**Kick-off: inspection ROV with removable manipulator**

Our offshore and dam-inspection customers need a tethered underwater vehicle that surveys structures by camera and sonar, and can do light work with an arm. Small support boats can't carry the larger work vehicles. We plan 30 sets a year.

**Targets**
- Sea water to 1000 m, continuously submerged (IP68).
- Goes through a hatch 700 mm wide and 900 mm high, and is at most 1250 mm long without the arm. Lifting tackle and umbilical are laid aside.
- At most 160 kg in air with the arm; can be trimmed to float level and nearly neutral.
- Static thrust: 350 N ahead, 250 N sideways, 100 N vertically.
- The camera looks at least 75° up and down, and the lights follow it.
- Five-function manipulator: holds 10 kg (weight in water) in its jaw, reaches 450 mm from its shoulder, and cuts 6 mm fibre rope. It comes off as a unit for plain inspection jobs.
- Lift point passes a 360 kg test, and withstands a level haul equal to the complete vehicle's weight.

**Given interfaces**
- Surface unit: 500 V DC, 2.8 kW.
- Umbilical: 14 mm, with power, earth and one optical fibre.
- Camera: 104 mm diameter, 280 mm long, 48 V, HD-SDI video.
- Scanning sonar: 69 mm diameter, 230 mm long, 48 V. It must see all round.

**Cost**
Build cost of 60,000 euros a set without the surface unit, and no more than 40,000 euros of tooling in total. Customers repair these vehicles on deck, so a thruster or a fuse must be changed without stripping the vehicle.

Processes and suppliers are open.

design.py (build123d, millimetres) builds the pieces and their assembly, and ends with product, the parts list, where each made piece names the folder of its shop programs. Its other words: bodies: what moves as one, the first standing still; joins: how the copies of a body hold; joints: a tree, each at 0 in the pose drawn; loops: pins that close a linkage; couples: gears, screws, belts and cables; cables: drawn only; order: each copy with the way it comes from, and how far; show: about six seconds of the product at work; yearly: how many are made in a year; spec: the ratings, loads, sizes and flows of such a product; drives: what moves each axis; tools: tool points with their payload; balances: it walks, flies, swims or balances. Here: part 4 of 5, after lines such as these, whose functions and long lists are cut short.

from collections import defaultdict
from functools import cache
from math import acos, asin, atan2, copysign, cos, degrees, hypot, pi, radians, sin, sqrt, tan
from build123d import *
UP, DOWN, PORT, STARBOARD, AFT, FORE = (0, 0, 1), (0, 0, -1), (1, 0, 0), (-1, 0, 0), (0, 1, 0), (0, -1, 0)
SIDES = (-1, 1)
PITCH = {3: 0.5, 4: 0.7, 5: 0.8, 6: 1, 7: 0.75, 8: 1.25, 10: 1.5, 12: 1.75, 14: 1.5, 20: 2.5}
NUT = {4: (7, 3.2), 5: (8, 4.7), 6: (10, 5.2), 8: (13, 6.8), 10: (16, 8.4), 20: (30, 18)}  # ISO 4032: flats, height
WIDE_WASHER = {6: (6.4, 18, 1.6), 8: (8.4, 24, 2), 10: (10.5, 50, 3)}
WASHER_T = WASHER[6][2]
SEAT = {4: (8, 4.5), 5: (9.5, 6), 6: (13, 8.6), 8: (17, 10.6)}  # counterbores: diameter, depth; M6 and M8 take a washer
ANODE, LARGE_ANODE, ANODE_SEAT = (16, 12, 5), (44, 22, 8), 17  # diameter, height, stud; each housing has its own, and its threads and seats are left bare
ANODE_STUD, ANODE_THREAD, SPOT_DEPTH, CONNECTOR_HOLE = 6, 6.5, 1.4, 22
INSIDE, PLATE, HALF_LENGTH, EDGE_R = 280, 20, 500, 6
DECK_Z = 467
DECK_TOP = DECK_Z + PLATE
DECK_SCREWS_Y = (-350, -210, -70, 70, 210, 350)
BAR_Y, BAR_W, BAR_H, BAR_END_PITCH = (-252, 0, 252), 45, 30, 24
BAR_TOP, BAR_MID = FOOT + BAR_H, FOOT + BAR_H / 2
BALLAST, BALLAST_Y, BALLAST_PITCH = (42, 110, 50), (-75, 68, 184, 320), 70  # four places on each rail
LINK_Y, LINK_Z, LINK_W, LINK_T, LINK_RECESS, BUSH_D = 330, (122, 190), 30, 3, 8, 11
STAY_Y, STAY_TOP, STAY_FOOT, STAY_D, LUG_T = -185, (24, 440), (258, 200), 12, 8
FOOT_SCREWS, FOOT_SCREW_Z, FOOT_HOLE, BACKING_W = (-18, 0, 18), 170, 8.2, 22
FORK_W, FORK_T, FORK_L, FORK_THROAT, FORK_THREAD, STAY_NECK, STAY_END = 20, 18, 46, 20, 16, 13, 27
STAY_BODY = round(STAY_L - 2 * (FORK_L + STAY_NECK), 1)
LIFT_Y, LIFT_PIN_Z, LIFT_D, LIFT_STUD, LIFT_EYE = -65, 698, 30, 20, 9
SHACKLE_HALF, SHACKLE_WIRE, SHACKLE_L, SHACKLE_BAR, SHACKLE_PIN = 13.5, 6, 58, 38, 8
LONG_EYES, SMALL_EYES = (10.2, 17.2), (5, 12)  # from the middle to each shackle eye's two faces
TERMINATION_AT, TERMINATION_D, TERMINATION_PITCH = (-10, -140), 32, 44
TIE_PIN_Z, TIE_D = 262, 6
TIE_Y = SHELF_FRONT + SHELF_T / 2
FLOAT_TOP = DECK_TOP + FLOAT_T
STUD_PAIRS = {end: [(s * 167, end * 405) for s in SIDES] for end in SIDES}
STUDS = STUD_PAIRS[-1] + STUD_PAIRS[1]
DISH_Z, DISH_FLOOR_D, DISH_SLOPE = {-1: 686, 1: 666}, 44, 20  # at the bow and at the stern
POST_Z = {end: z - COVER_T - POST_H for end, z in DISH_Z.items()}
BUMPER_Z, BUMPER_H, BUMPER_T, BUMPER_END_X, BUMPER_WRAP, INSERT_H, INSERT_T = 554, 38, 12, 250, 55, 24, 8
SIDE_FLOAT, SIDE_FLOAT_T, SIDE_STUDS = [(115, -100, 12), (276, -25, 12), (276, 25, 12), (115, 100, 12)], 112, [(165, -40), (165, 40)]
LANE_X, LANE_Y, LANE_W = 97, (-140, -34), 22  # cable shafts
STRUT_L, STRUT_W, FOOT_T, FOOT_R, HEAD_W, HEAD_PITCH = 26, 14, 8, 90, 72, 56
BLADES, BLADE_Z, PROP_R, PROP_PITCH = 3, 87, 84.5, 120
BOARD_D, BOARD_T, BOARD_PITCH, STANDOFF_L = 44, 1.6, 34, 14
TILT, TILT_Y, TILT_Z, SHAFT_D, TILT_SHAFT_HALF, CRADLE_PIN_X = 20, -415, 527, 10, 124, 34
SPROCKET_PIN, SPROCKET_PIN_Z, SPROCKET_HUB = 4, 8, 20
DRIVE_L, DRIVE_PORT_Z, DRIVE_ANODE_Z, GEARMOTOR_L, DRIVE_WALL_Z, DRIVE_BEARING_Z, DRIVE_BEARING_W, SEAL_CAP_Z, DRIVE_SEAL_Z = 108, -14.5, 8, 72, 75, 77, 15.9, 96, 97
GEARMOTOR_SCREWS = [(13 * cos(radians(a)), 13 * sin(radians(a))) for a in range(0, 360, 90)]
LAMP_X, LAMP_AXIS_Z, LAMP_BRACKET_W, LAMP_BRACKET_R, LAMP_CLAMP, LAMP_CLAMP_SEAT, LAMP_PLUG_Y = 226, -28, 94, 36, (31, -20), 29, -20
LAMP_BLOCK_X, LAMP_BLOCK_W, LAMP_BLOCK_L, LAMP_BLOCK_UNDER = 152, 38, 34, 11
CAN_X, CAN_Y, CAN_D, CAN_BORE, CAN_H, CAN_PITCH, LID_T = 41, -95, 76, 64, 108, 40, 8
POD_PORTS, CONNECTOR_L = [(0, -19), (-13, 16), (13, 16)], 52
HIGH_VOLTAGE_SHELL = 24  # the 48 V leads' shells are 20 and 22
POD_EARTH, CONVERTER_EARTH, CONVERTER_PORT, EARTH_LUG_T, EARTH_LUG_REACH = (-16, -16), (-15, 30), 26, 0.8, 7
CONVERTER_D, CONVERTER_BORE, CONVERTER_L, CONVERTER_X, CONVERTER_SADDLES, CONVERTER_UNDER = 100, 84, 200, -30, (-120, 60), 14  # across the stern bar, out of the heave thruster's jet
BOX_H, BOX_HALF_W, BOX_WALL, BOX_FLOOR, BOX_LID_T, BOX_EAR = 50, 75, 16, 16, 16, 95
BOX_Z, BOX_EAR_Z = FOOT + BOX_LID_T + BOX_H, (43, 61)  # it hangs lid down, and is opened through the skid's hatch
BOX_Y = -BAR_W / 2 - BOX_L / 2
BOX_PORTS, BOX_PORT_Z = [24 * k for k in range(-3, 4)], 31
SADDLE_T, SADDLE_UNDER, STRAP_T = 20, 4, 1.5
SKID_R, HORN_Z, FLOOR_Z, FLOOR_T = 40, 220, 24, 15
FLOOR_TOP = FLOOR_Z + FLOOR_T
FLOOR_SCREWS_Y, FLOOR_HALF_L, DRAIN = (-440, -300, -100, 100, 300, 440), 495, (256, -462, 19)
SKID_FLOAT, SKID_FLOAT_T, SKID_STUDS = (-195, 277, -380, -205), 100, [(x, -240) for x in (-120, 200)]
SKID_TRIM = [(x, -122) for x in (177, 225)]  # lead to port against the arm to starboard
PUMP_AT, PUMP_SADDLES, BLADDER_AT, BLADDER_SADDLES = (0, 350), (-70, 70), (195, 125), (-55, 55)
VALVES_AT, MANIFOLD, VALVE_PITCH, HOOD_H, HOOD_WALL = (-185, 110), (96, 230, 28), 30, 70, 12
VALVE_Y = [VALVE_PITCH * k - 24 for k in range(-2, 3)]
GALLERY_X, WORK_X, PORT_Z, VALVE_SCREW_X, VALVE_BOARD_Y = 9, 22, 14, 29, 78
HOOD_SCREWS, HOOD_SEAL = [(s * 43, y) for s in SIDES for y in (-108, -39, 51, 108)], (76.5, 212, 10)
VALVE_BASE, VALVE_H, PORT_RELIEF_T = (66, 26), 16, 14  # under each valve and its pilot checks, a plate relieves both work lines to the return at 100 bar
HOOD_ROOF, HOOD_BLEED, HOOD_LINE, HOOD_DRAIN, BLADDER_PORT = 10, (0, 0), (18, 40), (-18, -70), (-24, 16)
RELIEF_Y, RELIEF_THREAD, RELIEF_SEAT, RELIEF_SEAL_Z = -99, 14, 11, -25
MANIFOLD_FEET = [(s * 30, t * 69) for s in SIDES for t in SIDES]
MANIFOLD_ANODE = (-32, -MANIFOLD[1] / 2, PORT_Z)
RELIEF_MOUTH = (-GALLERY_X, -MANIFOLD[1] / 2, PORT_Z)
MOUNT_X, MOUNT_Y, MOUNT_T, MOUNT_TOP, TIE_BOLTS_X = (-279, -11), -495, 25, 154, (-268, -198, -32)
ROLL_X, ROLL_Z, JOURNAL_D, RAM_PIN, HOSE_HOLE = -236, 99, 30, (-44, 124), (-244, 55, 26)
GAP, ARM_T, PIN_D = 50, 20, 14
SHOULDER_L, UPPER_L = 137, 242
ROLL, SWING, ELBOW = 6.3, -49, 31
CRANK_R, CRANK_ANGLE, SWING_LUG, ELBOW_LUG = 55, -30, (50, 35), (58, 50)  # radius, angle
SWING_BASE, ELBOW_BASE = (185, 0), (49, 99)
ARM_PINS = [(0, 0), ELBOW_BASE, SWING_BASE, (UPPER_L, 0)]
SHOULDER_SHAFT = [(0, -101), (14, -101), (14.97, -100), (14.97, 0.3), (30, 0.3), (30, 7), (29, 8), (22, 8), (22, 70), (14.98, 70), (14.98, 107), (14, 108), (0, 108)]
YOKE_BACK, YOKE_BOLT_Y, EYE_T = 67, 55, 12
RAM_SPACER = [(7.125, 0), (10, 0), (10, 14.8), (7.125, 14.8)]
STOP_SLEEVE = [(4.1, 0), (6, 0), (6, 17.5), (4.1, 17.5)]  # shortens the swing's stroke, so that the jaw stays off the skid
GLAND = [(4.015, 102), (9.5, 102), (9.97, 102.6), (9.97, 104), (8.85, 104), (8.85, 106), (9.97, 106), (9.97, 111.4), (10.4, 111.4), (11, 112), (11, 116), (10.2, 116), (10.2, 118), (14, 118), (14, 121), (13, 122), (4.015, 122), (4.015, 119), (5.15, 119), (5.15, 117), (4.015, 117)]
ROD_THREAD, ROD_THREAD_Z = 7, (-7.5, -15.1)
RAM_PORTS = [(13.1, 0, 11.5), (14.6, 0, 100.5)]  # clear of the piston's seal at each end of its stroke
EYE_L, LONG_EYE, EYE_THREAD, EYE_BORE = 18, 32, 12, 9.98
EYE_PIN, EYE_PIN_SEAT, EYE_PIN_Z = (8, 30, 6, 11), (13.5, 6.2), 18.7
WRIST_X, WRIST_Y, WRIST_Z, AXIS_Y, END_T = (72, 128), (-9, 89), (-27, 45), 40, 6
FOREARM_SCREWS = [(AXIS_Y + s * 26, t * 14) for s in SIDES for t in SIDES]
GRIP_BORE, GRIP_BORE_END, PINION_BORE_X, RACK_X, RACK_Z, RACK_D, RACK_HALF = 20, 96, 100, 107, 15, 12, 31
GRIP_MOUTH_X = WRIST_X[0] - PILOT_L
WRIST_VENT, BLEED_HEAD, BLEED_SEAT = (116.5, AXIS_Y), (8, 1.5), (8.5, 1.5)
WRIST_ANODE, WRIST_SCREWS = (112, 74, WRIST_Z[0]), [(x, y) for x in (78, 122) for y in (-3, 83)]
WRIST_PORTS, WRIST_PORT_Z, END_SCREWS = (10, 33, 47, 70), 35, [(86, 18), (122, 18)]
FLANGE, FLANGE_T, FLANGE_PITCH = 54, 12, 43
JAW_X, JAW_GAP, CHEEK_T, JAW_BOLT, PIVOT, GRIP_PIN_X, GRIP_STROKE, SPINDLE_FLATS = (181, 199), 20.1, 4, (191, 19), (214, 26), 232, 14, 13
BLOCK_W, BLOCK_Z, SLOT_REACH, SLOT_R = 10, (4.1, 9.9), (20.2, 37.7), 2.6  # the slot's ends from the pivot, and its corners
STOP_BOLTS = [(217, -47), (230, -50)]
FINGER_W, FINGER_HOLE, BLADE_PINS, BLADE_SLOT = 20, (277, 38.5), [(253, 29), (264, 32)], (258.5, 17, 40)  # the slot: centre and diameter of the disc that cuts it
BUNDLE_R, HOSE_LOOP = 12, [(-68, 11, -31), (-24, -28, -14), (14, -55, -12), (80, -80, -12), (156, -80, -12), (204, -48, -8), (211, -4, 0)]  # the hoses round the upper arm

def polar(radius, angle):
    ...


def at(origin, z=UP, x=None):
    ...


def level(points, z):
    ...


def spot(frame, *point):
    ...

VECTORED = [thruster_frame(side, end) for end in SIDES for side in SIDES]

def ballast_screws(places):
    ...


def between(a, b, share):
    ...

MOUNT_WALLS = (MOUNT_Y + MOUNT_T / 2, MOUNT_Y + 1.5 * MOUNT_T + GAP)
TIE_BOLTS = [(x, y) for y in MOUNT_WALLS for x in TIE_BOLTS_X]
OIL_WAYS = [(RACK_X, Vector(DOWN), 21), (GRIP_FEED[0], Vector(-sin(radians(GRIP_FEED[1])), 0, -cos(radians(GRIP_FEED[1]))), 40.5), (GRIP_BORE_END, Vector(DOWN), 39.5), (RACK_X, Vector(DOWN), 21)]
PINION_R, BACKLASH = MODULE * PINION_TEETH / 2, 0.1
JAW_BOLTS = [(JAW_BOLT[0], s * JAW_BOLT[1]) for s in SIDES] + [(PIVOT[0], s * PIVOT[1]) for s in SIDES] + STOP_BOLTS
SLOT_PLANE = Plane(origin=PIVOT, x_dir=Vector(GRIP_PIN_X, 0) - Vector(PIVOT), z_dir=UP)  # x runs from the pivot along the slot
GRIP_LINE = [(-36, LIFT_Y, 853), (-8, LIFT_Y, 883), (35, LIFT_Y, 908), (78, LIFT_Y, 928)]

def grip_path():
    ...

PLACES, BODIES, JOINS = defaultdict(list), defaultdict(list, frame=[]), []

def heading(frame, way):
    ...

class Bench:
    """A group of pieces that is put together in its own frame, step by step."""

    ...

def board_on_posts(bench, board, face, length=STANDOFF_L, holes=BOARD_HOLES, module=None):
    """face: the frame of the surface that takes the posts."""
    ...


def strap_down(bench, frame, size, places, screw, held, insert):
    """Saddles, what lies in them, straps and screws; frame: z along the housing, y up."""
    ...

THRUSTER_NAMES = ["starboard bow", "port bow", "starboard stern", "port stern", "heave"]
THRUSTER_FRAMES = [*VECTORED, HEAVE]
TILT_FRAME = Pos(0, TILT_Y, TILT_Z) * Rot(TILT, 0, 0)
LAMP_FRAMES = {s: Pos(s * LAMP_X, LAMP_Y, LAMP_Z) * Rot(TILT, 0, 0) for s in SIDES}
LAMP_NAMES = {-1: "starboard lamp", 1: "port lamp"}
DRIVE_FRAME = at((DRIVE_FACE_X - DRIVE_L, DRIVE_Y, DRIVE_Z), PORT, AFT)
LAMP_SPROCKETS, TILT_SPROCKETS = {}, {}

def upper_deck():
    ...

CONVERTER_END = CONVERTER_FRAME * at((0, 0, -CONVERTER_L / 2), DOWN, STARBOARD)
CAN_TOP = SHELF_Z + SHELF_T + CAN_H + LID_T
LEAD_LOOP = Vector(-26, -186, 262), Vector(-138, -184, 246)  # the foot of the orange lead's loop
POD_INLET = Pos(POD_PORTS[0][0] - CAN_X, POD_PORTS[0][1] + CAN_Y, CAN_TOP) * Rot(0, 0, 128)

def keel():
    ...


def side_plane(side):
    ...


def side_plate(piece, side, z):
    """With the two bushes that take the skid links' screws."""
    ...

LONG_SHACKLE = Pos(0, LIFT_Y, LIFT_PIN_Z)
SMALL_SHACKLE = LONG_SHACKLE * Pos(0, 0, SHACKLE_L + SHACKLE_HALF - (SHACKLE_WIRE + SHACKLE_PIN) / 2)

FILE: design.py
def vehicle():
    b = Bench("vehicle")
    b.mount(keel())
    b.mount(upper_deck())
    b.bolt(6, 25, (0, TIE_Y - FORK_T / 2, TIE_PIN_Z), FORE, FORK_T)
    for s in SIDES:
        b.bolt(6, 25, (s * STAY_FOOT[0], STAY_Y - FORK_T / 2, STAY_FOOT[1]), FORE, FORK_T)
    for s in SIDES:
        out = (s, 0, 0)
        b.mount(side_plate("Side frame", s, LINK_Z[1]), out)
        b.on_washers(8, 35, [(s * (INSIDE + PLATE - SEAT[8][1]), y, DECK_Z + PLATE / 2) for y in DECK_SCREWS_Y], out)
        b.on_washers(6, 30, [(s * (INSIDE + PLATE - SEAT[6][1]), y + t * BAR_END_PITCH / 2, BAR_MID) for y in BAR_Y for t in SIDES], out)
        b.put("Backing plate", side_plane(s) * Pos(s * STAY_Y, FOOT_SCREW_Z, PLATE - LINK_RECESS), out, 20)
        b.screws("Button", 8, 30, [(s * (INSIDE + PLATE - LINK_RECESS + LINK_T), STAY_Y + y, FOOT_SCREW_Z) for y in FOOT_SCREWS], out)
    on_studs = lambda z, rise=0: [(x, y, z[end] + rise) for end, pair in STUD_PAIRS.items() for x, y in pair]
    for end, length in zip(SIDES, (193, 173)):
        b.several(f"Stud M10x{length}", level(STUD_PAIRS[end], POST_Z[end] + 12), UP)
    main = b.put("Main float", Pos(0, 0, DECK_TOP))
    for turn in (0, 180):
        place = Pos(0, 0, BUMPER_Z) * Rot(0, turn, 0)
        b.put("Bumper insert", place, FORE, join=(b.put("Bumper", place, FORE, join=(main, "glue")), "glue"))
    b.step([b.copy("Starboard nose float"), b.copy("Port nose float"), b.copy("Stern float", Pos(0, 0, FLOAT_TOP))])
    for name in ("Starboard", "Port"):
        b.put(f"{name} crown float", Pos(0, 0, FLOAT_TOP), join=(main, "glue"))
    b.several("Cover post", on_studs(POST_Z), UP)
    b.put("Long shackle", LONG_SHACKLE, body="lift shackle")
    b.several("Long shackle pin", [(LONG_EYES[1], LIFT_Y, LIFT_PIN_Z)], PORT, body="lift shackle")
    b.put("Cover")
    b.several("Cover washer", on_studs(DISH_Z), UP)
    b.screws("Button", 6, 12, on_studs(DISH_Z, 2))
    JOINS.append([*b.step([b.copy("Small shackle", SMALL_SHACKLE, "cable grip"), b.copy("Cable grip", Pos(*GRIP_LINE[0]), "cable grip")]), "linked"])
    b.several("Small shackle pin", [spot(SMALL_SHACKLE, 0, -SMALL_EYES[1], 0)], FORE, body="cable grip")
    return b


# The arm's frames, from the mount outward
SHOULDER = Pos(ROLL_X, MOUNT_Y, ROLL_Z) * Rot(0, ROLL, 0)
YOKE = SHOULDER * Pos(0, -SHOULDER_L, 0)
UPPER = YOKE * Rot(0, 0, SWING)
FORE_ARM = UPPER * Pos(UPPER_L, 0, 0) * Rot(0, 0, ELBOW)
SHAFT = SHOULDER * at((0, 0, 0), FORE, PORT)
CRANK = SHAFT * Pos(0, 0, -MOUNT_T - GAP / 2)
WRIST_AXIS, JAW_PLANE = at((0, AXIS_Y, 0), PORT, AFT), at((0, AXIS_Y, 0), FORE, PORT)
RACK_PLACE = at((RACK_X, AXIS_Y, RACK_Z), FORE, PORT)
WRIST_DRAIN = at((*WRIST_VENT, WRIST_Z[0]), DOWN, FORE)  # its hose leaves toward the elbow
# Each cylinder: base pin, rod pin, the pins' direction, the body at each end, and how much longer its eye is
RAMS = {
    "rotation": ((RAM_PIN[0], CRANK.position.Y, RAM_PIN[1]), spot(CRANK, *polar(CRANK_R, 90 - CRANK_ANGLE), 0), AFT, "frame", "shoulder", 0),
    "swing": (spot(UPPER, *SWING_BASE, 0), spot(YOKE, *polar(*SWING_LUG), 0), heading(YOKE, DOWN), "upper arm", "shoulder", 0),
    "elbow": (spot(UPPER, *ELBOW_BASE, 0), spot(FORE_ARM, *polar(*ELBOW_LUG), 0), heading(YOKE, DOWN), "upper arm", "forearm", LONG_EYE),
}
RAM_FRAMES = {name: at(base, Vector(eye) - Vector(base), Vector(pin).cross(Vector(eye) - Vector(base))) for name, (base, eye, pin, *_) in RAMS.items()}
RAM_LENGTHS = {name: (Vector(eye) - Vector(base)).length - extra for name, (base, eye, *_, extra) in RAMS.items()}
RAM_PARTS = {}


def elbow_frame(name, port):
    return RAM_FRAMES[name] * at(port, PORT, AFT if name == "elbow" else FORE)


def ram(name):
    frame, length, extra, moving = RAM_FRAMES[name], RAM_LENGTHS[name], RAMS[name][5], f"{name} rod"
    piston = Bench(f"{name} piston", frame * Pos(0, 0, length), moving)
    rod = piston.put("Piston rod")
    piston.seal("17x1.5", Pos(0, 0, -125), DOWN)
    gland = Bench(f"{name} gland", frame, f"{name} barrel")
    cap = gland.put("Cylinder gland")
    gland.seal("17x1.5", Pos(0, 0, 105), DOWN)
    gland.seal("7.6x1.5", Pos(0, 0, 118))
    b = Bench(f"{name} cylinder", frame, f"{name} barrel")
    RAM_PARTS[name] = (b.put("Cylinder barrel"), rod, cap)
    b.mount(piston)
    b.mount(gland)
    if name == "swing":
        b.put("Stop sleeve", Pos(0, 0, length - EYE_L - STOP_SLEEVE[2][1]), body=moving)
    end = Bench(f"{name} rod end", frame * Pos(0, 0, length + extra), moving)
    eye = end.put("Long rod eye" if extra else "Rod eye")
    end.put("Eye bush", at((0, -EYE_T / 2, 0), AFT), FORE, 15, join=(eye, "press"))
    b.mount(end)
    JOINS.append([eye, rod, "glue"])  # thread-locked
    b.step([b.copy("Hose elbow", frame.inverse() * elbow_frame(name, port)) for port in RAM_PORTS], PORT, 10)
    return b


def pin_ram(bench, name):
    """Slides the cylinder's eye into its fork and pins it."""
    base, eye, pin, _, body, _ = RAMS[name]
    bench.mount(ram(name), Vector(base) - Vector(eye), 60)
    bench.several("Shoulder screw", [Vector(eye) - Vector(pin) * EYE_PIN_Z], -Vector(pin), 50, body)

def forearm():
    b = Bench("wrist", FORE_ARM, "forearm")
    block = b.put("Wrist block")
    b.seal("7.6x1.5", WRIST_AXIS * Pos(0, 0, PINION_BORE_X - 1), PORT, 40)
    piston = Bench("grip piston", FORE_ARM * WRIST_AXIS, "grip rod")
    rod = piston.put("Grip rod")
    piston.seal("17x1.5", Pos(0, 0, 93), DOWN)
    b.mount(piston, STARBOARD)
    rack = Bench("rack", FORE_ARM * RACK_PLACE, "rack")
    far = Bench("rack cap", FORE_ARM * RACK_PLACE, "rack")
    JOINS.append([rack.put("Rack piston"), far.put("Rack cap"), "press"])
    for s, end in zip(SIDES, (rack, far)):
        end.seal("9.5x1.5", Pos(0, 0, s * (RACK_HALF - 2.8)), (0, 0, s))
        b.mount(end, (0, -s, 0))
    for y, s in zip(WRIST_Y, SIDES):
        out = (0, s, 0)
        b.seal("19x1.5", at((RACK_X, y - s * 0.575, RACK_Z), out), out)
        b.put("Wrist plate", Pos(0, y + s * END_T / 2, 0), out)
        b.screws("Button", 4, 16, [(x, y + s * END_T, z) for x, z in END_SCREWS], out)
    b.put("Thrust washer", WRIST_AXIS * Pos(0, 0, PINION_BORE_X), PORT)
    spindle = Bench("spindle", FORE_ARM * WRIST_AXIS, "jaw")
    spindle.put("Wrist spindle")
    spindle.seal("7.6x1.5", Pos(0, 0, 196))
    b.mount(spindle, PORT)
    cone = Bench("wrist cone", FORE_ARM * WRIST_AXIS, "forearm")
    cone.put("Wrist cone")
    cone.seal("19.5x1.5", Pos(0, 0, 175))
    cone.seal("25.5x1.5", Pos(0, 0, WRIST_X[1] - 0.575), DOWN)
    b.mount(cone, PORT)
    b.screws("Cap", 5, 20, [(WRIST_X[1] + FLANGE_T, AXIS_Y + s * FLANGE_PITCH / 2, t * FLANGE_PITCH / 2) for s in SIDES for t in SIDES], PORT)
    for y, (x, way, _) in zip(WRIST_PORTS, OIL_WAYS):
        b.screws("Set", 5, 5, [Vector(x, y, WRIST_Z[1]) + way * 0.8], -way)
    b.screws("Button", 3, 8, level(WRIST_SCREWS, WRIST_Z[1]))
    b.several("Bleed screw", [(*WRIST_VENT, WRIST_Z[1] - BLEED_SEAT[1])], UP, 10)
    b.put("Hose elbow", WRIST_DRAIN, DOWN, 10)
    b.anode(WRIST_ANODE, DOWN)
    b.seal("21x1.5", WRIST_AXIS * Pos(0, 0, GRIP_MOUTH_X + 0.575), STARBOARD)
    b.put("Forearm", way=STARBOARD)
    b.screws("Cap", 5, 25, [(WRIST_X[0] - 18, y, z) for y, z in FOREARM_SCREWS], STARBOARD)
    b.put("Jaw block", WRIST_AXIS, PORT, body="jaw")
    b.put("Spindle nut", WRIST_AXIS * Pos(0, 0, JAW_X[1]) * Rot(0, 0, 30), PORT, body="jaw")
    b.put("Grip pin", JAW_PLANE * Pos(GRIP_PIN_X, 0, 0), PORT, body="grip rod", join=(rod, "glue"))  # thread-locked
    for s, name, way in ((1, "upper", FORE), (-1, "lower", AFT)):
        side = JAW_PLANE * Rot(90 - 90 * s, 0, 0)
        b.put("Slide block", side * at((GRIP_PIN_X, 0, 0), UP, SLOT_PLANE.x_dir), way, 30, f"{name} block")
        finger = Bench(f"{name} finger with blade", FORE_ARM * side, f"{name} finger")
        held = finger.put("Finger")
        finger.put("Rope blade", way=FORE, travel=40)
        JOINS.extend([pin, held, "press"] for pin in finger.several("Dowel 3x20", level(BLADE_PINS, -FINGER_W / 2), UP, 25))
        b.mount(finger, way, 60)
    b.step([b.copy("Jaw spacer", JAW_PLANE * Pos(x, z, 0), "jaw") for x, z in JAW_BOLTS[2:4]], FORE, 30)
    b.put("Cheek", JAW_PLANE * Pos(0, 0, -(JAW_GAP + CHEEK_T) / 2), AFT, body="jaw")
    b.step([b.copy("Jaw spacer", JAW_PLANE * Pos(x, z, 0), "jaw") for x, z in STOP_BOLTS], FORE, 30)
    b.put("Cheek", JAW_PLANE * Pos(0, 0, (JAW_GAP + CHEEK_T) / 2), FORE, body="jaw")
    for x, z in JAW_BOLTS:
        b.bolt(5, 35, (x, AXIS_Y + JAW_GAP / 2 + CHEEK_T, z), AFT, JAW_GAP + 2 * CHEEK_T, "jaw")
    whole = Bench("forearm", body="forearm")
    whole.mount(b)
    pin_ram(whole, "elbow")
    whole.several("Hose fitting", [spot(FORE_ARM, WRIST_X[0], y, WRIST_PORT_Z) for y in WRIST_PORTS], heading(FORE_ARM, STARBOARD))
    return whole


def arm():
    yoke = Bench("yoke")
    yoke.put("Yoke", YOKE, body="shoulder")
    pin_ram(yoke, "swing")
    b, outer = Bench("upper arm", UPPER, "upper arm"), GAP / 2 + ARM_T
    b.put("Arm plate", Pos(0, 0, -outer))
    b.several("Arm pin", level(ARM_PINS, 0), UP, 100)
    b.several("Wide washer M6", level(ARM_PINS, -outer), DOWN)
    b.screws("Cap", 6, 12, level(ARM_PINS, -outer - 1.6), DOWN)
    b.several("Ram spacer", level([SWING_BASE, ELBOW_BASE], -GAP / 2), UP, 100)
    b.mount(yoke)
    b.mount(forearm())
    b.several("Ram spacer", level([SWING_BASE, ELBOW_BASE], GAP / 2 - RAM_SPACER[2][1]), UP, 60)
    b.put("Arm plate", Pos(0, 0, GAP / 2))
    b.put("Bonding strap", Pos(0, 0, outer))
    b.several("Elbow washer", [(*ARM_PINS[3], outer + STRAP_T)], UP)
    b.screws("Cap", 6, 12, level(ARM_PINS[:3], outer + STRAP_T) + [(*ARM_PINS[3], outer + STRAP_T + WASHER_T)])
    whole = Bench("arm", body="shoulder")
    whole.mount(b)
    whole.put("Shoulder shaft", SHAFT, AFT)
    whole.bolt(8, 55, spot(YOKE, -22, YOKE_BOLT_Y, 0), heading(YOKE, STARBOARD), 44)
    crank = Bench("crank", body="shoulder")
    crank.put("Crank", CRANK)
    pin_ram(crank, "rotation")
    whole.mount(crank, AFT)
    whole.bolt(8, 60, spot(CRANK, -24, 0, 0), heading(CRANK, STARBOARD), 48)
    whole.anode(spot(SHAFT, 0, 0, SHOULDER_SHAFT[0][1]), AFT)
    return whole


PUMP_FRAME = at((*PUMP_AT, FLOOR_TOP + SADDLE_UNDER + 50), PORT, AFT)
BLADDER_FRAME = at((*BLADDER_AT, FLOOR_TOP + SADDLE_UNDER + 50), FORE, PORT)
VALVE_FRAME = Pos(*VALVES_AT, FLOOR_TOP)
HOOD_PLUGS = [VALVE_FRAME * Pos(s * 18, VALVE_BOARD_Y + 12, MANIFOLD[2] + HOOD_H) * Rot(0, 0, -90 * s) for s in SIDES]
HOOD_ELBOWS = [VALVE_FRAME * Pos(*port, MANIFOLD[2] + HOOD_H) * Rot(0, 0, turn) for port, turn in ((HOOD_LINE, -90), (HOOD_DRAIN, 180))]


def valve_pack():
    b, (width, length, top) = Bench("valve pack", VALVE_FRAME), MANIFOLD
    b.put("Manifold")
    for piece, rise in (("Port relief", 0), ("Solenoid valve", PORT_RELIEF_T)):
        b.step([b.copy(piece, Pos(0, y, top + rise)) for y in VALVE_Y])
    b.screws("Cap", 3, 35, [(s * VALVE_SCREW_X, y + s * 8, top + PORT_RELIEF_T + VALVE_H) for y in VALVE_Y for s in SIDES])
    board_on_posts(b, "Valve board", Pos(0, VALVE_BOARD_Y, top), 6)
    b.put("Hood seal", Pos(0, 0, top - 0.75))
    hood = Bench("valve hood", VALVE_FRAME)
    hood.put("Valve hood", Pos(0, 0, top))
    hood.step([hood.copy("Angle connector", VALVE_FRAME.inverse() * plug) for plug in HOOD_PLUGS])
    hood.step([hood.copy("Hose elbow", VALVE_FRAME.inverse() * elbow) for elbow in HOOD_ELBOWS], UP, 10)
    hood.several("Bleed screw", [(*HOOD_BLEED, top + HOOD_H)], UP, 10)
    b.mount(hood)  # its leads are plugged into the board as it comes down
    b.screws("Cap", 4, 80, level(HOOD_SCREWS, top + HOOD_H))
    b.anode(MANIFOLD_ANODE, FORE)
    b.screws("Set", 6, 6, [(width / 2, RELIEF_Y, PORT_Z)], PORT)
    relief = Bench("relief cartridge", VALVE_FRAME * at(RELIEF_MOUTH, FORE, UP))
    relief.put("Relief valve")
    relief.seal("8.5x1.5", Pos(0, 0, RELIEF_SEAL_Z), DOWN)
    b.mount(relief, FORE, 40)
    b.put("Fill plug", at((GALLERY_X, -length / 2, PORT_Z), FORE, UP), FORE)
    for s, adaptor in zip(SIDES, ("Hose adaptor", "Filter")):
        b.step([b.copy("Hose elbow", at((s * width / 2, y, PORT_Z), (s, 0, 0), (0, s, 0))) for y in VALVE_Y], (s, 0, 0), 10)
        b.put(adaptor, at((s * GALLERY_X, length / 2, PORT_Z), AFT, UP), AFT)
    return b


def skid():
    b = Bench("skid")
    b.put("Skid floor", Pos(0, 0, FLOOR_Z))
    strap_down(b, PUMP_FRAME, 100, PUMP_SADDLES, 45, "Power pack", lambda: b.put("Power pack", PUMP_FRAME))
    strap_down(b, BLADDER_FRAME, 100, BLADDER_SADDLES, 45, "Compensator", lambda: b.put("Compensator", BLADDER_FRAME))
    b.several("Ballast", level(SKID_TRIM, FLOOR_TOP), UP, 100)
    b.on_washers(6, 25, level(ballast_screws(SKID_TRIM), FLOOR_Z + WASHER_T), DOWN)
    b.mount(valve_pack())
    b.on_washers(6, 25, [(VALVES_AT[0] + x, VALVES_AT[1] + y, FLOOR_Z + WASHER_T) for x, y in MANIFOLD_FEET], DOWN)
    for y in MOUNT_WALLS:
        b.put("Mount base", Pos(0, y, 0))
    b.mount(arm())
    b.step([b.copy(piece, at((RAM_PIN[0], CRANK.position.Y + s * GAP / 2, RAM_PIN[1]), (0, -s, 0))) for s, piece in zip(SIDES, ("Ram spacer", "Collar anode"))], heading(RAM_FRAMES["rotation"], DOWN), 30)
    for y in MOUNT_WALLS:
        b.put("Mount cap", Pos(0, y, 0))
    b.put("Mount pin", at((RAM_PIN[0], CRANK.position.Y, RAM_PIN[1]), FORE), FORE, 130)
    for s in SIDES:
        end = Vector(RAM_PIN[0], CRANK.position.Y + s * (GAP / 2 + MOUNT_T), RAM_PIN[1])
        b.several("Wide washer M8", [end], (0, s, 0), 15)
        b.several("Lock nut M8", [end + Vector(0, 2 * s, 0)], (0, s, 0), 15)
    b.on_washers(6, 140, level(TIE_BOLTS, FLOOR_Z + WASHER_T), DOWN)
    for piece, rise in (("Wide washer M6", 0), ("Nut M6", 1.6), ("Dome nut M6", 1.6 + NUT[6][1])):
        b.several(piece, level(TIE_BOLTS, MOUNT_TOP + rise), UP, 15)
    seat = FLOOR_TOP + SKID_FLOAT_T - 16
    b.several("Stud M8x110", level(SKID_STUDS, FLOOR_Z + 110), UP)
    b.put("Skid float", Pos(0, 0, FLOOR_TOP))
    b.several("Wide washer M8", level(SKID_STUDS, seat), UP)
    b.several("Lock nut M8", level(SKID_STUDS, seat + 2), UP)
    for s in SIDES:
        b.mount(side_plate("Skid side", s, LINK_Z[0]), (s, 0, 0))
        b.on_washers(6, 30, [(s * (INSIDE + PLATE - SEAT[6][1]), y, FLOOR_Z + FLOOR_T / 2) for y in FLOOR_SCREWS_Y], (s, 0, 0))
    return b


WHOLE = Bench("ROV")
WHOLE.mount(skid())
WHOLE.mount(vehicle())
WHOLE.step([WHOLE.copy("Hose tie", UPPER * at((a + b) / 2, b - a, Vector(UP).cross(b - a)), "upper arm") for a, b in zip(*(map(Vector, HOSE_LOOP[k:6]) for k in (1, 2)))], in_place="tied")
for k, frame in enumerate(VECTORED[:2], 1):
    WHOLE.put("Strut tie", frame * at((0, 10 - FOOT_R, -STRUT_L / 2), AFT, UP), join=(f"Strut-{k}", "tie"), in_place="tied")
for drop in (56, 104):
    WHOLE.put("Termination tie", Pos(*TERMINATION_AT, DECK_TOP - drop) * Rot(0, 0, -20), join=("Umbilical termination-1", "tie"), in_place="tied")
WHOLE.put("Grip tie", Pos(*GRIP_LINE[0]) * at(grip_path() @ 0.985, grip_path() % 0.985, FORE), body="cable grip", join=("Cable grip-1", "tie"), in_place="tied")
WHOLE.put("Lead tie", at(between(*LEAD_LOOP, 0.5), LEAD_LOOP[1] - LEAD_LOOP[0], (LEAD_LOOP[1] - LEAD_LOOP[0]).cross(Vector(UP))), in_place="tied")
for side in SIDES:
    WHOLE.step([WHOLE.copy("Skid link", side_plane(side) * Pos(s * LINK_Y, 0, PLATE - LINK_RECESS)) for s in SIDES], (side, 0, 0))
    WHOLE.screws("Button", 8, 16, [(side * (INSIDE + PLATE - LINK_RECESS + LINK_T), s * LINK_Y, z) for s in SIDES for z in LINK_Z], (side, 0, 0))


# ---------------------------------------------------------------- the product
PP, ACETAL, ALU, STAINLESS = "PP", "acetal (POM)", "aluminium 6061-T6", "stainless steel 316"
WHITE, BLACK, ANODISED, BRIGHT, RED = "#e9eae4 plastic", "#1b1b1d plastic", "#1e1e21 anodised aluminium", "stainless steel", "#d01c14 paint"


def thread(male, size, pitch, start, end, place=Location()):
    return {"male": male, "d": size, "pitch": pitch, "from": spot(place, 0, 0, start), "to": spot(place, 0, 0, end)}


def made(material, finish, *threads, **more):
    return {"material": material, "finish": finish, **({"threads": list(threads)} if threads else {}), **more}


def bought(name, finish, material, grams, *threads, **more):
    return {"bought": name, "grams": grams, **made(material, finish, *threads, **more)}


def lid_thread(bore):
    return thread(True, bore + 2, 1, -14, -8.5)


NOSE_THREAD = thread(True, 54, 1, -42, -35)
M10_STEM = thread(True, 10, 1.5, 0, -8)
FORK_END = at((0, FORK_L, 0), FORE)
MADE = {
    "Side frame": made(PP, WHITE),
    "Deck": made(PP, WHITE, *(thread(False, 10, 1.5, PLATE, 0, Pos(x, y)) for x, y in STUDS + [(s * x, y) for s in SIDES for x, y in SIDE_STUDS])),
    "Cross bar": made(PP, WHITE),
    "Cable rib": made(PP, WHITE),
    "Rail": made("aluminium 6063-T6", "anodised aluminium"),
    "Stay rod": made(STAINLESS, BRIGHT, thread(True, 10, 1.5, -STAY_END, -3), thread(True, 10, 1.5, STAY_BODY + STAY_END, STAY_BODY + 3)),
    "Stay fork": made(ALU, ANODISED, thread(False, 10, 1.5, 0, FORK_THREAD, FORK_END)),
    "Tie fork": made(ALU, ANODISED),
    "Stay foot": made(ALU, ANODISED),
    "Lift beam": made(STAINLESS, BRIGHT),
    "Lift post": made(STAINLESS, BRIGHT, thread(True, LIFT_STUD, PITCH[LIFT_STUD], -46, -19)),
    "Lift plate": made(STAINLESS, BRIGHT),
    "Cross tube": made(STAINLESS, BRIGHT),
    "Tube post": made(ACETAL, BLACK),
    "Tube clamp": made(ACETAL, WHITE),
    "Shelf": made(STAINLESS, BRIGHT),
    "Saddle": made("HDPE", BLACK),
    "Small saddle": made("HDPE", BLACK),
    "Converter saddle": made("HDPE", BLACK),
    # Its 137 kg displace 134 l of sea water: it floats within 1 degree of level with 0.2 kg of lift, and payload takes the place of its 12 kg of lead.
    "Main float": made("foam", RED),
    "Port nose float": made("foam", RED),
    "Starboard nose float": made("foam", RED),
    "Stern float": made("foam", RED),
    "Port crown float": made("foam", RED),
    "Starboard crown float": made("foam", RED),
    "Side float": made("foam", RED),
    "Skid float": made("foam", "#202021 paint"),
    "Cover": made("ASA", "#f2d21c plastic"),
    "Cover post": made(ALU, ANODISED),
    "Bumper": made("rubber EPDM", "black rubber"),
    "Bumper insert": made("rubber EPDM", "#8e2f55 plastic"),
    "Thruster pod": made(ALU, ANODISED, NOSE_THREAD),
    "Nose cap": made(ALU, ANODISED, thread(False, 54, 1, -34, -43)),
    "End shield": made(ALU, "aluminium"),
    "Motor shaft": made(STAINLESS, BRIGHT),
    "Magnet carrier": made("stainless steel 430", BRIGHT),
    "Barrier cup": made("titanium grade 2", "titanium", thread(True, 8, 1.25, 127, 117)),
    "Strut": made(ALU, ANODISED),
    "Duct": made(PP, "#2e2f38 plastic"),
    "Propeller": made("PA12", BLACK),
    "Propeller bush": made("phenolic laminate", "#7a4a24 plastic"),
    "Heave bracket": made(PP, WHITE),
    "Drive board": made("FR4", "green plastic"),
    "Node board": made("FR4", "green plastic"),
    "Valve board": made("FR4", "green plastic"),
    "Junction board": made("FR4", "green plastic"),
    "Lamp board": made("FR4", "white plastic"),
    "Tilt shaft": made(STAINLESS, BRIGHT),
    "Tilt block": made(ACETAL, WHITE),
    "Camera cradle": made("PA12", WHITE),
    "Tilt housing": made(ALU, ANODISED, NOSE_THREAD),
    "Drive shaft": made(STAINLESS, BRIGHT),
    "Seal cap": made(ALU, ANODISED),
    "Lamp block": made(ACETAL, BLACK),
    "Lamp shaft": made(STAINLESS, BRIGHT),
    "Lamp bracket": made("PA12", WHITE),
    "Lamp clamp": made(ACETAL, WHITE),
    "Lamp body": made(ALU, ANODISED, thread(True, 82, 1, 52.5, 44.6)),
    "Lamp bezel": made(ALU, ANODISED, thread(False, 82, 1, 47, 54)),
    "Sonar guard": made(PP, WHITE),
    "Pod can": made(ALU, ANODISED, thread(False, CAN_BORE + 2, 1, CAN_H - 7, CAN_H - 14)),
    "Pod lid": made(ALU, ANODISED, lid_thread(CAN_BORE)),
    "Converter tube": made(ALU, ANODISED, *(thread(False, CONVERTER_BORE + 2, 1, s * (CONVERTER_L / 2 - 7), s * (CONVERTER_L / 2 - 14)) for s in SIDES)),
    "Converter lid": made(ALU, ANODISED, lid_thread(CONVERTER_BORE)),
    "Converter tray": made(ALU, "aluminium"),
    "Junction box": made(ALU, ANODISED),
    "Junction lid": made(ALU, ANODISED),
    "Skid side": made(PP, WHITE),
    "Skid floor": made(PP, WHITE, *(thread(False, 8, 1.25, FLOOR_T, 0, Pos(x, y)) for x, y in SKID_STUDS)),
    "Skid link": made(STAINLESS, BRIGHT),
    "Manifold": made(ALU, ANODISED),
    "Valve hood": made(ALU, ANODISED),
    "Mount base": made("HDPE", BLACK),
    "Mount cap": made("HDPE", BLACK),
    "Mount pin": made(STAINLESS, BRIGHT, *(thread(True, 8, 1.25, s * 62, s * 52) for s in SIDES)),
    "Shoulder shaft": made(ALU, ANODISED),
    "Crank": made(STAINLESS, BRIGHT),
    "Yoke": made(ALU, ANODISED),
    "Arm plate": made("HDPE", BLACK),
    "Bonding strap": made(STAINLESS, BRIGHT),
    "Arm pin": made(STAINLESS, BRIGHT),
    "Ram spacer": made(ACETAL, BLACK),
    "Stop sleeve": made(ACETAL, BLACK),
    "Cylinder barrel": made(ALU, ANODISED, thread(False, 22, 1, 118, 111)),
    "Cylinder gland": made(ALU, ANODISED, thread(True, 22, 1, 111.4, 116)),
    "Piston rod": made(STAINLESS, BRIGHT, thread(True, ROD_THREAD, PITCH[ROD_THREAD], *ROD_THREAD_Z)),
    "Rod eye": made(STAINLESS, BRIGHT, thread(False, ROD_THREAD, PITCH[ROD_THREAD], -EYE_L, EYE_THREAD - EYE_L)),
    "Long rod eye": made(STAINLESS, BRIGHT, thread(False, ROD_THREAD, PITCH[ROD_THREAD], -EYE_L - LONG_EYE, EYE_THREAD - EYE_L - LONG_EYE)),
    "Forearm": made(ALU, ANODISED),
    "Wrist block": made(ALU, ANODISED),
    "Wrist plate": made(ALU, ANODISED),
    # Rack and pinion are hardened and run in oil: at 80 bar their flanks bear 960 MPa and their roots 250, of 2000 and 700 that they may
    "Rack piston": made("stainless steel 420", BRIGHT),
    "Rack cap": made(STAINLESS, BRIGHT),
    "Wrist spindle": made("stainless steel 420", BRIGHT, thread(True, 12, 1, 207, 200.8)),
    "Wrist cone": made(ALU, ANODISED),
    "Grip rod": made(STAINLESS, BRIGHT, thread(True, 6, 1, 238.5, 225.2)),
    "Grip pin": made(STAINLESS, BRIGHT),
    "Slide block": made("phosphor bronze", "bronze"),
    "Jaw block": made(ALU, ANODISED),
    "Cheek": made(ALU, ANODISED),
    "Jaw spacer": made(STAINLESS, BRIGHT),
    "Finger": made(ALU, ANODISED),
    "Rope blade": made("stainless steel 420", BRIGHT),
    "Backing plate": made(STAINLESS, BRIGHT),
    "Lamp cap": made(ALU, "anodised aluminium"),
}
MOTOR = "frameless brushless motor 48 x 50 with Hall sensors and thermal protector, 48 V 300 W 1.7 N m"
COUPLING = "magnet rings 34 / 52 of a coaxial coupling, 8 poles, 2.4 N m"
GEARMOTOR = "DC motor 36 with planetary gearing, 24 V 10 W, 516:1, two-flat shaft, with slip clutch and potentiometer"
THRUST_BEARING = "double-row angular contact ball bearing 3202, 15 x 35 x 15.9"
CAMERA = "subsea HD zoom camera 104 x 280, 1000 m, HD-SDI out, RS-485 control, 48 V 8 W"
TACKLE = "two-eye cable grip for 14 mm with shackle, 316, 500 kg"
BOUGHT = {
    "Motor stator": bought(MOTOR, "copper", "copper", 340),
    "Motor rotor": bought(MOTOR, "steel", "steel", 135),
    "Inner magnet ring": bought(COUPLING, "nickel", "steel", 72),
    "Outer magnet ring": bought(COUPLING, BLACK, "neodymium magnet", 140),
    "Bearing inner ring": {"bought": "BEARING 608"},
    "Bearing outer ring": {"bought": "BEARING 608"},
    "Lead tube": bought("nylon tube 8 x 6, 70 long", "#dcd8c8 plastic", "PA6", 2),
    "Connector": bought("wet-mate bulkhead connector M10 with face O-ring and keyed plug, 4 poles, 600 V 12 A", BLACK, STAINLESS, 45, M10_STEM),
    **{f"High-voltage {end}": bought(f"wet-mate bulkhead connector M10 with face O-ring and plug, shell {HIGH_VOLTAGE_SHELL} with its own key, 3 {contacts} with leading earth, 1000 V 10 A", BLACK, STAINLESS, 55, M10_STEM) for end, contacts in (("outlet", "sockets"), ("inlet", "pins"))},
    "Video connector": bought("hybrid wet-mate bulkhead connector M10 with face O-ring and keyed plug, 75 ohm coax and 4 poles", BLACK, STAINLESS, 48, M10_STEM),
    "Video angle connector": bought("right-angle hybrid wet-mate bulkhead connector M10 with face O-ring and keyed plug, 75 ohm coax and 4 poles", BLACK, STAINLESS, 48, M10_STEM),
    "Optical connector": bought("right-angle electro-optical bulkhead connector M10 with face O-ring and keyed plug, 3 poles 600 V and one fibre", BLACK, STAINLESS, 50, M10_STEM),
    "Power connector": bought("wet-mate power connector M12 with keyed plug, 2 poles, 60 A", BLACK, STAINLESS, 90, thread(True, 12, 1.75, 0, -12)),
    "Angle connector": bought("right-angle wet-mate bulkhead connector M10 with face O-ring and keyed plug, 4 poles, 600 V 12 A", BLACK, STAINLESS, 45, M10_STEM),
    "Lamp socket": bought("wet-mate bulkhead connector M10 with face O-ring, 4 poles, 60 V 3 A", BLACK, STAINLESS, 25, M10_STEM),
    "Lamp plug": bought("moulded push-on wet-mate plug, keyed, 4 poles, 60 V 3 A", BLACK, "rubber", 45),
    "Test plug M12": bought("vacuum test plug M12 with O-ring", ANODISED, ALU, 5, thread(True, 12, 1.75, 0, -8)),
    "Test plug M10": bought("vacuum test plug M10 with O-ring", ANODISED, ALU, 4, M10_STEM),
    "Umbilical termination": bought("potted power inlet plug of a 14 mm umbilical, 500 V 6 A and one fibre", BLACK, "rubber", 260),
    "Sprocket": bought("sprocket ISO 04, 15 teeth, bore 10, stainless", BRIGHT, STAINLESS, 30, thread(False, 4, 0.7, 5, 10, at((0, 0, SPROCKET_PIN_Z), PORT))),
    "Pinned sprocket": bought("sprocket ISO 04, 15 teeth, bore 10, hub cross-drilled 4, stainless", BRIGHT, STAINLESS, 30),
    "Spring pin": bought("coiled spring pin ISO 8748 4 x 20, heavy duty, 316", BRIGHT, STAINLESS, 1.5),
    "Chain": bought("roller chain ISO 04, 52 links, stainless", BRIGHT, STAINLESS, 38),
    "Gearmotor": bought(GEARMOTOR, "steel", "steel", 380, *(thread(False, 3, 0.5, GEARMOTOR_L, GEARMOTOR_L - 6, Pos(x, y)) for x, y in GEARMOTOR_SCREWS)),
    "Gearmotor shaft": bought(GEARMOTOR, BRIGHT, STAINLESS, 25),
    "Shaft seal": bought("high-pressure lip seal 12 x 22 x 5, 150 bar", "black rubber", "rubber NBR", 2),
    "Thrust bearing inner ring": bought(THRUST_BEARING, "steel", "bearing steel 100Cr6", 26),
    "Thrust bearing outer ring": bought(THRUST_BEARING, "steel", "bearing steel 100Cr6", 40),
    "Camera": bought(CAMERA, "#46474b paint", ALU, 2700, thread(False, 10, 1.5, 0, 9)),
    "Camera head": bought(CAMERA, ANODISED, ALU, 250),
    "Camera port": bought(CAMERA, "clear", "glass", 70),
    "Band clamp": bought("worm-drive band clamp 110-130 x 12, stainless", BRIGHT, STAINLESS, 38, flexible=True),
    "Lamp glass": bought("frosted sapphire window 79.6 x 12, 150 bar", "#f4f7f6 plastic", "glass", 238),
    "Heat pad": bought("die-cut silicone thermal pad 0.5 mm, 3 W/mK", "grey rubber", "silicone", 3),
    "Wave washer": bought("wave spring washer 17.2 x 21.4 x 0.3 for a 608 bearing", "steel", "spring steel", 0.3, flexible=True),
    "Link bush": bought("knurled flanged bush M8 x 11 x 12, 316", BRIGHT, STAINLESS, 7, thread(False, 8, 1.25, -1.5, 11.8)),
    "Eye bush": bought("PTFE-lined bronze bush ISO 3547 8 x 10 x 12", "brass", "phosphor bronze", 3),
    "Earth lug": bought("crimp ring terminal DIN 46234 4-2.5", "nickel", "copper", 0.6),
    "Toothed lock washer": bought("toothed lock washer DIN 6798 4.3, A4", BRIGHT, STAINLESS, 0.2),
    "Cable clip": bought("P-clip for 6 mm cable", BLACK, "PA6", 1),
    "Shoulder screw": bought("socket shoulder screw ISO 7379 8 x 30, M6, A4", BRIGHT, STAINLESS, 19, thread(True, EYE_PIN[2], PITCH[EYE_PIN[2]], -EYE_PIN[1], -EYE_PIN[1] - EYE_PIN[3])),
    "Thrust washer": bought("PTFE-faced bronze thrust washer 8.2 x 20 x 1", "brass", "phosphor bronze", 2),
    "Grommet": bought("sleeve grommet 6 x 8.5 x 8", "black rubber", "rubber NBR", 0.3),
    "Sonar": bought("scanning sonar 69 x 230, 360 degrees, 48 V 4 W", BLACK, ALU, 1000, thread(False, 10, 1.5, 60, 69)),
    "Long shackle": bought("long D shackle 6 mm with bar, for an 8 mm pin, 316, 500 kg", BRIGHT, STAINLESS, 55, thread(False, SHACKLE_PIN, 1.25, *LONG_EYES, at((0, 0, 0), STARBOARD))),
    **{f"{name} shackle pin": bought(f"shackle's screw pin 8 x {2 * outer:.0f}, 316, 500 kg", BRIGHT, STAINLESS, round(outer) + 2, thread(True, SHACKLE_PIN, 1.25, -2 * outer, -outer - inner)) for name, (inner, outer) in (("Long", LONG_EYES), ("Small", SMALL_EYES))},
    "Small shackle": bought(TACKLE, BRIGHT, STAINLESS, 25, thread(False, SHACKLE_PIN, 1.25, *SMALL_EYES, at((0, 0, 0), AFT))),
    "Cable grip": bought(TACKLE, "#3a3634 plastic", "PA6", 60),
    "Saddle strap": bought("pipe saddle clip 100 x 20, 316", BRIGHT, STAINLESS, 60),
    "Small saddle strap": bought("pipe saddle clip 60 x 20, 316", BRIGHT, STAINLESS, 40),
    **{name: bought(f"coated lead trim weight {grams / 1000} kg", "#232325 paint", "lead", grams, *(thread(False, 6, 1, 0, 18, Pos(0, s * BALLAST_PITCH / 2, 0)) for s in SIDES)) for name, grams in (("Ballast", 2600), ("Low ballast", 1500))},
    "Anode": bought("zinc button anode 14 x 5", "zinc", "zinc", 5),
    **{name: bought(f"zinc anode {d} x {height} on an M{stud} stud", "zinc", "zinc", round(0.0056 * d * d * height), thread(True, stud, PITCH[stud], 0, -ANODE_STUD)) for name, (d, height, stud) in (("Stud anode", ANODE), ("Large stud anode", LARGE_ANODE))},
    "Collar anode": bought("zinc collar anode for a 14 mm shaft, 20 x 15", "zinc", "zinc", 16),
    "DC converter": bought("full-brick DC converter 500 V to 48 V, 1400 W", BLACK, ALU, 240),
    "Compass module": bought("compass, rate gyro and tilt module, 5 V 0.3 W", BLACK, "ABS", 25),
    "Fibre multiplexer": bought("fibre multiplexer module for HD-SDI video and RS-485, 5 V 1.5 W", BLACK, ALU, 35),
    "Depth sensor": bought("pressure transducer M10, 160 bar, 5 V", BLACK, STAINLESS, 70, M10_STEM),
    "Power pack": bought("oil-filled hydraulic power pack 100 x 310, 48 V 400 W, 80 bar, 1.5 l/min", ANODISED, ALU, 6500),
    "Compensator": bought("oil compensator with nitrile bladder and three ports, 0.8 l, 0.5 bar, with 1 bar relief", BLACK, "PVC", 1600),
    "Solenoid valve": bought("4/3 micro solenoid valve with pilot checks and throttles, 48 V 6 W, rated 160 bar", "steel", "steel", 260),
    "Port relief": bought("sandwich plate for the micro valve with two port reliefs, A and B to T, set to 100 bar, with face seals", "aluminium", ALU, 80),
    "Relief valve": bought("relief cartridge M14 x 1.5 with face seal, nose 11 in and side out, set to 80 bar", BRIGHT, STAINLESS, 50, thread(True, RELIEF_THREAD, PITCH[RELIEF_THREAD], 0, -9)),
    "Bleed screw": bought("bleed screw M5 with face O-ring, A4", BRIGHT, STAINLESS, 1.3, thread(True, 5, 0.8, 0, -6)),
    "Filter": bought("in-line filter adaptor M12 for 8 mm hose, 25 micron, with 2 bar bypass", BRIGHT, STAINLESS, 30, thread(True, 12, 1.75, 0, -9)),
    "Fill plug": bought("fill and bleed valve M12", BRIGHT, STAINLESS, 25, thread(True, 12, 1.75, 0, -9)),
    "Hose adaptor": bought("hose adaptor M12 for 8 mm hose", BRIGHT, STAINLESS, 25, thread(True, 12, 1.75, 0, -9)),
    "Hose fitting": bought("straight swaged hose end M5, 160 bar", BRIGHT, STAINLESS, 12, thread(True, 5, 0.8, 0, -4)),
    "Hose elbow": bought("banjo hose end M5, 160 bar", BRIGHT, STAINLESS, 7, thread(True, 5, 0.8, 0, -3)),
    "Hose tie": bought("black cable tie 4 mm", BLACK, "PA6", 1),
    **{f"{name} tie": bought(f"natural cable tie 4 x {length}", WHITE, "PA6", 1) for name, length in (("Lead", 100), ("Stay", 80), ("Grip", 120), ("Termination", 200), ("Strut", 150))},
    "Glass gasket": bought("flat gasket 76 x 80 x 1, nitrile", "black rubber", "rubber NBR", 1),
    "Spindle nut": bought("thin nut M12 x 1, 17 across flats, brass", "brass", "brass C360", 8, thread(False, 12, 1, 0, 6)),
    "Cover washer": bought("penny washer 6.4 x 34 x 2, A4", BRIGHT, STAINLESS, 14),
    "Elbow washer": bought("penny washer 6.4 x 25 x 1.6, A4", BRIGHT, STAINLESS, 6),
    "Box seal": bought("O-ring 182 x 2, nitrile", "black rubber", "rubber NBR", 2),
    "Hood seal": bought("O-ring 176 x 2, nitrile", "black rubber", "rubber NBR", 2),
    **{f"Wide washer M{size}": bought(f"wide washer {bore} x {outside} x {t}, A4", BRIGHT, STAINLESS, round(0.0062 * t * (outside**2 - bore**2))) for size, (bore, outside, t) in WIDE_WASHER.items()},
    **{f"Standoff M3x{length}": bought(f"hexagon standoff M3 x {length}, male and female", "brass", "brass C360", length / 7, thread(True, 3, 0.5, 0, -5), thread(False, 3, 0.5, length, max(0.5, length - 7))) for length in (6, STANDOFF_L)},
}
# Screws and studs without a lock nut go in with thread locker, and those that close an oil way with sealant.
STANDARDS = {"Cap screw": "ISO4762", "Button screw": "ISO7380", "Set screw": "ISO4026", "Stud": "ROD", "Insert": "INSERT", "Nut": "ISO4032", "Lock nut": "ISO10511", "Dome nut": "DIN1587", "Washer": "ISO7089", "Dowel": "ISO2338", "O-ring": "ORING"}


def piece(name):
    kind, _, size = name.rpartition(" ")
    if name in MADE:
        return {"folder": name.lower().replace(" ", "_"), **MADE[name]}
    return BOUGHT.get(name) or {"bought": f"{STANDARDS[kind]} {size}", **({"finish": "black rubber", "material": "rubber NBR"} if kind == "O-ring" else {} if kind == "Insert" else {"finish": BRIGHT, "material": STAINLESS})}


def hinge(name, on, moves, frame, axis, span=None, point=(0, 0, 0), kind="hinge"):
    return {"name": name, "type": kind, "on": on, "moves": moves, "at": spot(frame, *point), "axis": heading(frame, axis), **({"range": span} if span else {})}


RAM_SHUT, RAM_OPEN = 141, 221  # from pin to pin
STROKES = {name: [RAM_SHUT - length, RAM_OPEN - length] for name, length in RAM_LENGTHS.items()}
STROKES["swing"][0] = GLAND[-5][1] + STOP_SLEEVE[2][1] + EYE_L - RAM_LENGTHS["swing"]

def swept(name, frame):
    """The range that a cylinder's whole stroke gives to the hinge through the frame's origin."""
    base, eye = (Vector(pin) - frame.position for pin in RAMS[name][:2])
    angle = lambda stroke: degrees(acos((base.length**2 + eye.length**2 - ((eye - base).length + stroke) ** 2) / (2 * base.length * eye.length)))
    return [round(angle(0) - angle(stroke), 1) for stroke in STROKES[name][::-1]]


TILT_RANGE = [-90 - TILT, 90 - TILT]
RACK_RATIO = PINION_R * pi / 180
JAW = FORE_ARM * JAW_PLANE
JOINTS = [
    *(hinge(f"{name} propeller", "frame", f"{name} propeller", frame, UP, point=(0, 0, BLADE_Z)) for name, frame in zip(THRUSTER_NAMES, THRUSTER_FRAMES)),
    hinge("camera tilt", "frame", "camera", TILT_FRAME, PORT, TILT_RANGE),
    hinge("tilt motor", "frame", "tilt motor", DRIVE_FRAME, UP, point=(0, 0, DRIVE_L)),
    *(hinge(f"{LAMP_NAMES[s]} tilt", "frame", LAMP_NAMES[s], LAMP_FRAMES[s], PORT, TILT_RANGE, (s * (LAMP_BLOCK_X - LAMP_X), 0, 0)) for s in SIDES),
    {**hinge("lift shackle", "frame", "lift shackle", LONG_SHACKLE, PORT), "slack": True, "holds_by": "load"},
    {**hinge("cable grip", "lift shackle", "cable grip", SMALL_SHACKLE, AFT), "slack": True, "holds_by": "load"},
    hinge("shoulder rotation", "frame", "shoulder", SHOULDER, AFT, swept("rotation", CRANK), (0, MOUNT_T + GAP / 2, 0)),
    hinge("shoulder swing", "shoulder", "upper arm", YOKE, UP, swept("swing", YOKE)),
    hinge("elbow", "upper arm", "forearm", FORE_ARM, UP, swept("elbow", FORE_ARM)),
    hinge("jaw roll", "forearm", "jaw", FORE_ARM * WRIST_AXIS, UP, [-90, 90], (0, 0, 150)),
    hinge("rack", "forearm", "rack", FORE_ARM * RACK_PLACE, UP, kind="slide", span=[-90 * RACK_RATIO, 90 * RACK_RATIO]),
    hinge("grip", "jaw", "grip rod", FORE_ARM * WRIST_AXIS, UP, [-GRIP_STROKE, 0], (0, 0, 150), "slide"),
    *(hinge(name, "jaw", name, JAW, UP, point=(PIVOT[0], s * PIVOT[1], 0)) for s, name in zip(SIDES, ("lower finger", "upper finger"))),
    *(hinge(f"{name} block", f"{name} finger", f"{name} block", JAW, (PIVOT[0] - GRIP_PIN_X, s * PIVOT[1], 0), point=(GRIP_PIN_X, 0, s * sum(BLOCK_Z) / 2), kind="slide") for s, name in zip(SIDES, ("lower", "upper"))),
    *(hinge(f"{name} barrel", RAMS[name][3], f"{name} barrel", frame, AFT) for name, frame in RAM_FRAMES.items()),
    *(hinge(f"{name} rod", f"{name} barrel", f"{name} rod", frame, UP, STROKES[name], (0, 0, 110), "slide") for name, frame in RAM_FRAMES.items()),
]
LOOPS = [
    *({"between": [f"{name} rod", body], "at": eye, "axis": pin} for name, (_, eye, pin, _, body, _) in RAMS.items()),
    *({"between": [f"{name} block", "grip rod"], "at": spot(JAW, GRIP_PIN_X, 0, s * sum(BLOCK_Z) / 2), "axis": heading(JAW, UP)} for s, name in zip(SIDES, ("lower", "upper"))),
]
COUPLES = [
    {"follows": "tilt motor", "drive": "camera tilt", "between": [TILT_SPROCKETS["motor"], TILT_SPROCKETS[0]], "belt": "Chain-3"},
    *({"follows": f"{LAMP_NAMES[s]} tilt", "drive": "camera tilt", "between": [LAMP_SPROCKETS[s], TILT_SPROCKETS[s]], "belt": f"Chain-{1 + (s > 0)}"} for s in SIDES),
    {"follows": "jaw roll", "drive": "rack", "ratio": 1 / RACK_RATIO, "between": ["Wrist spindle-1", "Rack piston-1"]},
]
# At 1400 rpm and 1.7 N m a ducted propeller gives 12.5 kgf: four at 35 degrees push 41 kgf ahead and 29 kgf sideways.
DRIVES = [
    *({"joint": f"{name} propeller", "by": [f"Motor stator-{k}", f"Motor rotor-{k}"], "rated": 1.7, "peak": 2, "speed": 8400} for k, name in enumerate(THRUSTER_NAMES, 1)),
    {"joint": "camera tilt", "by": ["Gearmotor-1", "Gearmotor shaft-1"], "rated": 6, "peak": 9, "speed": 30},
    *({"joint": f"{name} rod", "by": RAM_PARTS[name][:2], "rated": 2100, "peak": 2500, "speed": 22} for name in RAMS),
    {"joint": "rack", "by": ["Wrist block-1", "Rack piston-1"], "rated": 720, "peak": 900, "speed": 12},
    {"joint": "grip", "by": ["Wrist block-1", "Grip rod-1"], "rated": 2100, "peak": 2500, "speed": 8},
]

# Supply rails
#   500 V DC, 5.6 A: from the surface unit, whose fuse, stop button and insulation monitor cut it, and with it every drive:
#       umbilical > termination > orange lead > starboard pod (fibre multiplexer) > lead > the two converters; the earth core goes to both housings
#       these two leads have three-pole connectors of their own, which mate with no 48 V lead
#   48 V, 58 A: converters > feed > junction board, one fuse for each lead; the RS-485 pair runs in every lead
#       a clamp on that board takes what braking propellers give back, and holds the rail under 55 V
#       five thrusters, 6.5 A each, limited to 9: lead > connector > drive board > three phases and Hall sensors
#       two lamps, 0.7 A each: lead > lamp plug > lamp board, which dims and switches its two strings on command
#       tilt, 0.5 A: lead > node board > gear motor and potentiometer
#       camera 0.2 A, sonar 0.1 A: a lead each; port pod, 0.1 A: lead > node board > compass and depth sensor
#       skid, 10 A: lead > valve board > five valves (0.125 A a coil), and > lead > power pack (8.5 A)
#   5 V, 0.1 to 0.4 A: made on each board, for its processor, transceiver and sensors
#   Video, HD-SDI on 75 ohm coax: camera > hybrid lead > through the junction box > hybrid lead > starboard pod > multiplexer > fibre > orange lead > umbilical; the RS-485 pair joins it there
#   Oil, 80 bar: power pack > manifold > valves > ten hoses (160 bar) > cylinders; it returns through the filter and the compensator
#       each work line has a relief at 100 bar behind its pilot check: a pushed arm gives way, and oil that warms gets out
#   Oil at sea pressure: compensator > hose > valve hood > drain hose > the wrist's gear chamber
CABLES = []
YELLOW, ORANGE, BLUE, LEAD, HOSE = "#efd52a rubber", "#ee4a16 rubber", "#1c6fc0 rubber", "black rubber", "#141414 plastic"


def on(body, frame, *points):
    return [(body, Vector(spot(frame, *point))) for point in points]


def fixed(*points):
    return on("frame", Location(), *points)


def cable(diameter, finish, line, radius=None):
    """Runs straight from point to point, and round each corner as widely as the radius and the legs allow."""
    corners = [point for _, point in line]
    legs = [b - a for a, b in zip(corners, corners[1:])]
    ways = [leg.normalized() for leg in legs]
    slopes = [0, *(tan(acos(min(1, a.dot(b))) / 2) for a, b in zip(ways, ways[1:])), 0]
    through = [(line[0][0], corners[0], ways[0])]
    for k in range(1, len(legs)):
        if slopes[k] > 0.001:
            r = min(radius or 3.4 * diameter, *(0.97 * legs[j].length / (slopes[j] + slopes[j + 1]) for j in (k - 1, k)))
            middle = corners[k] + (ways[k] - ways[k - 1]).normalized() * r * (hypot(1, slopes[k]) - 1)
            arc = [(corners[k] - ways[k - 1] * r * slopes[k], ways[k - 1]), (middle, (ways[k - 1] + ways[k]).normalized()), (corners[k] + ways[k] * r * slopes[k], ways[k])]
            through += [(line[k][0], *station) for station in (arc if slopes[k] > 0.5 else arc[::2])]
    through.append((line[-1][0], corners[-1], ways[-1]))
    CABLES.append({"d": diameter, "finish": finish, "through": [[body, [round(v, 2) for v in point], [round(v, 4) for v in way]] for body, point, way in through]})


def from_box(side, port):
    """Out of one of the junction box's connectors, round a slack loop and up beside the shelf."""
    y, z = BOX_Y + BOX_PORTS[port], BOX_Z - BOX_PORT_Z
    return fixed((side * (BOX_HALF_W + CONNECTOR_L), y, z), (side * 196, y, z), (side * LANE_X, y, 247))


def over_floats(side, port, way, end_z, z=FLOAT_TOP + 6):
    """Up through the bay, over the float under the cover and down again; the way's last point is the riser."""
    lane = (side * LANE_X, max(BOX_Y + BOX_PORTS[port], LANE_Y[0] + 24))
    return from_box(side, port) + fixed((*lane, DECK_Z), *level([lane, *way], z), (*way[-1], end_z))


def pod_port(side, port, z):
    return side * CAN_X + POD_PORTS[port][0], CAN_Y + POD_PORTS[port][1], CAN_TOP + z


cable(14, YELLOW, fixed((186, LIFT_Y, 1010), (140, LIFT_Y, 960), *(grip_path() @ (k / 6) + GRIP_LINE[0] for k in range(6, -1, -1)), (-50, LIFT_Y, 828), (-43, LIFT_Y, 770), (-27, -70, 712), (-24, -86, 655), (*TERMINATION_AT, 600), (*TERMINATION_AT, DECK_TOP + 70)), 120)
cable(14, ORANGE, fixed((*TERMINATION_AT, DECK_TOP - 122), (*TERMINATION_AT, 345), *LEAD_LOOP, (-150, -160, 318), (-126, -190, CAN_TOP + 22)) + on("frame", POD_INLET, (0, 28, 22)), 60)
cable(8, LEAD, fixed(pod_port(-1, 2, CONNECTOR_L), pod_port(-1, 2, 84), (-62, -22, 432), (-62, -22, 290), (102, -22, 280), (102, 140, 272), (160, 196, 268)) + on("frame", CONVERTER_END, *((0, CONVERTER_PORT, LID_T + CONNECTOR_L + z) for z in (30, 0))))
cable(11, BLUE, on("frame", CONVERTER_END, *((0, -CONVERTER_PORT, LID_T + CONNECTOR_L + z) for z in (0, 36))) + fixed((164, 20, 216), (164, BOX_Y + BOX_PORTS[6], BOX_Z - BOX_PORT_Z)) + from_box(1, 6)[:1])
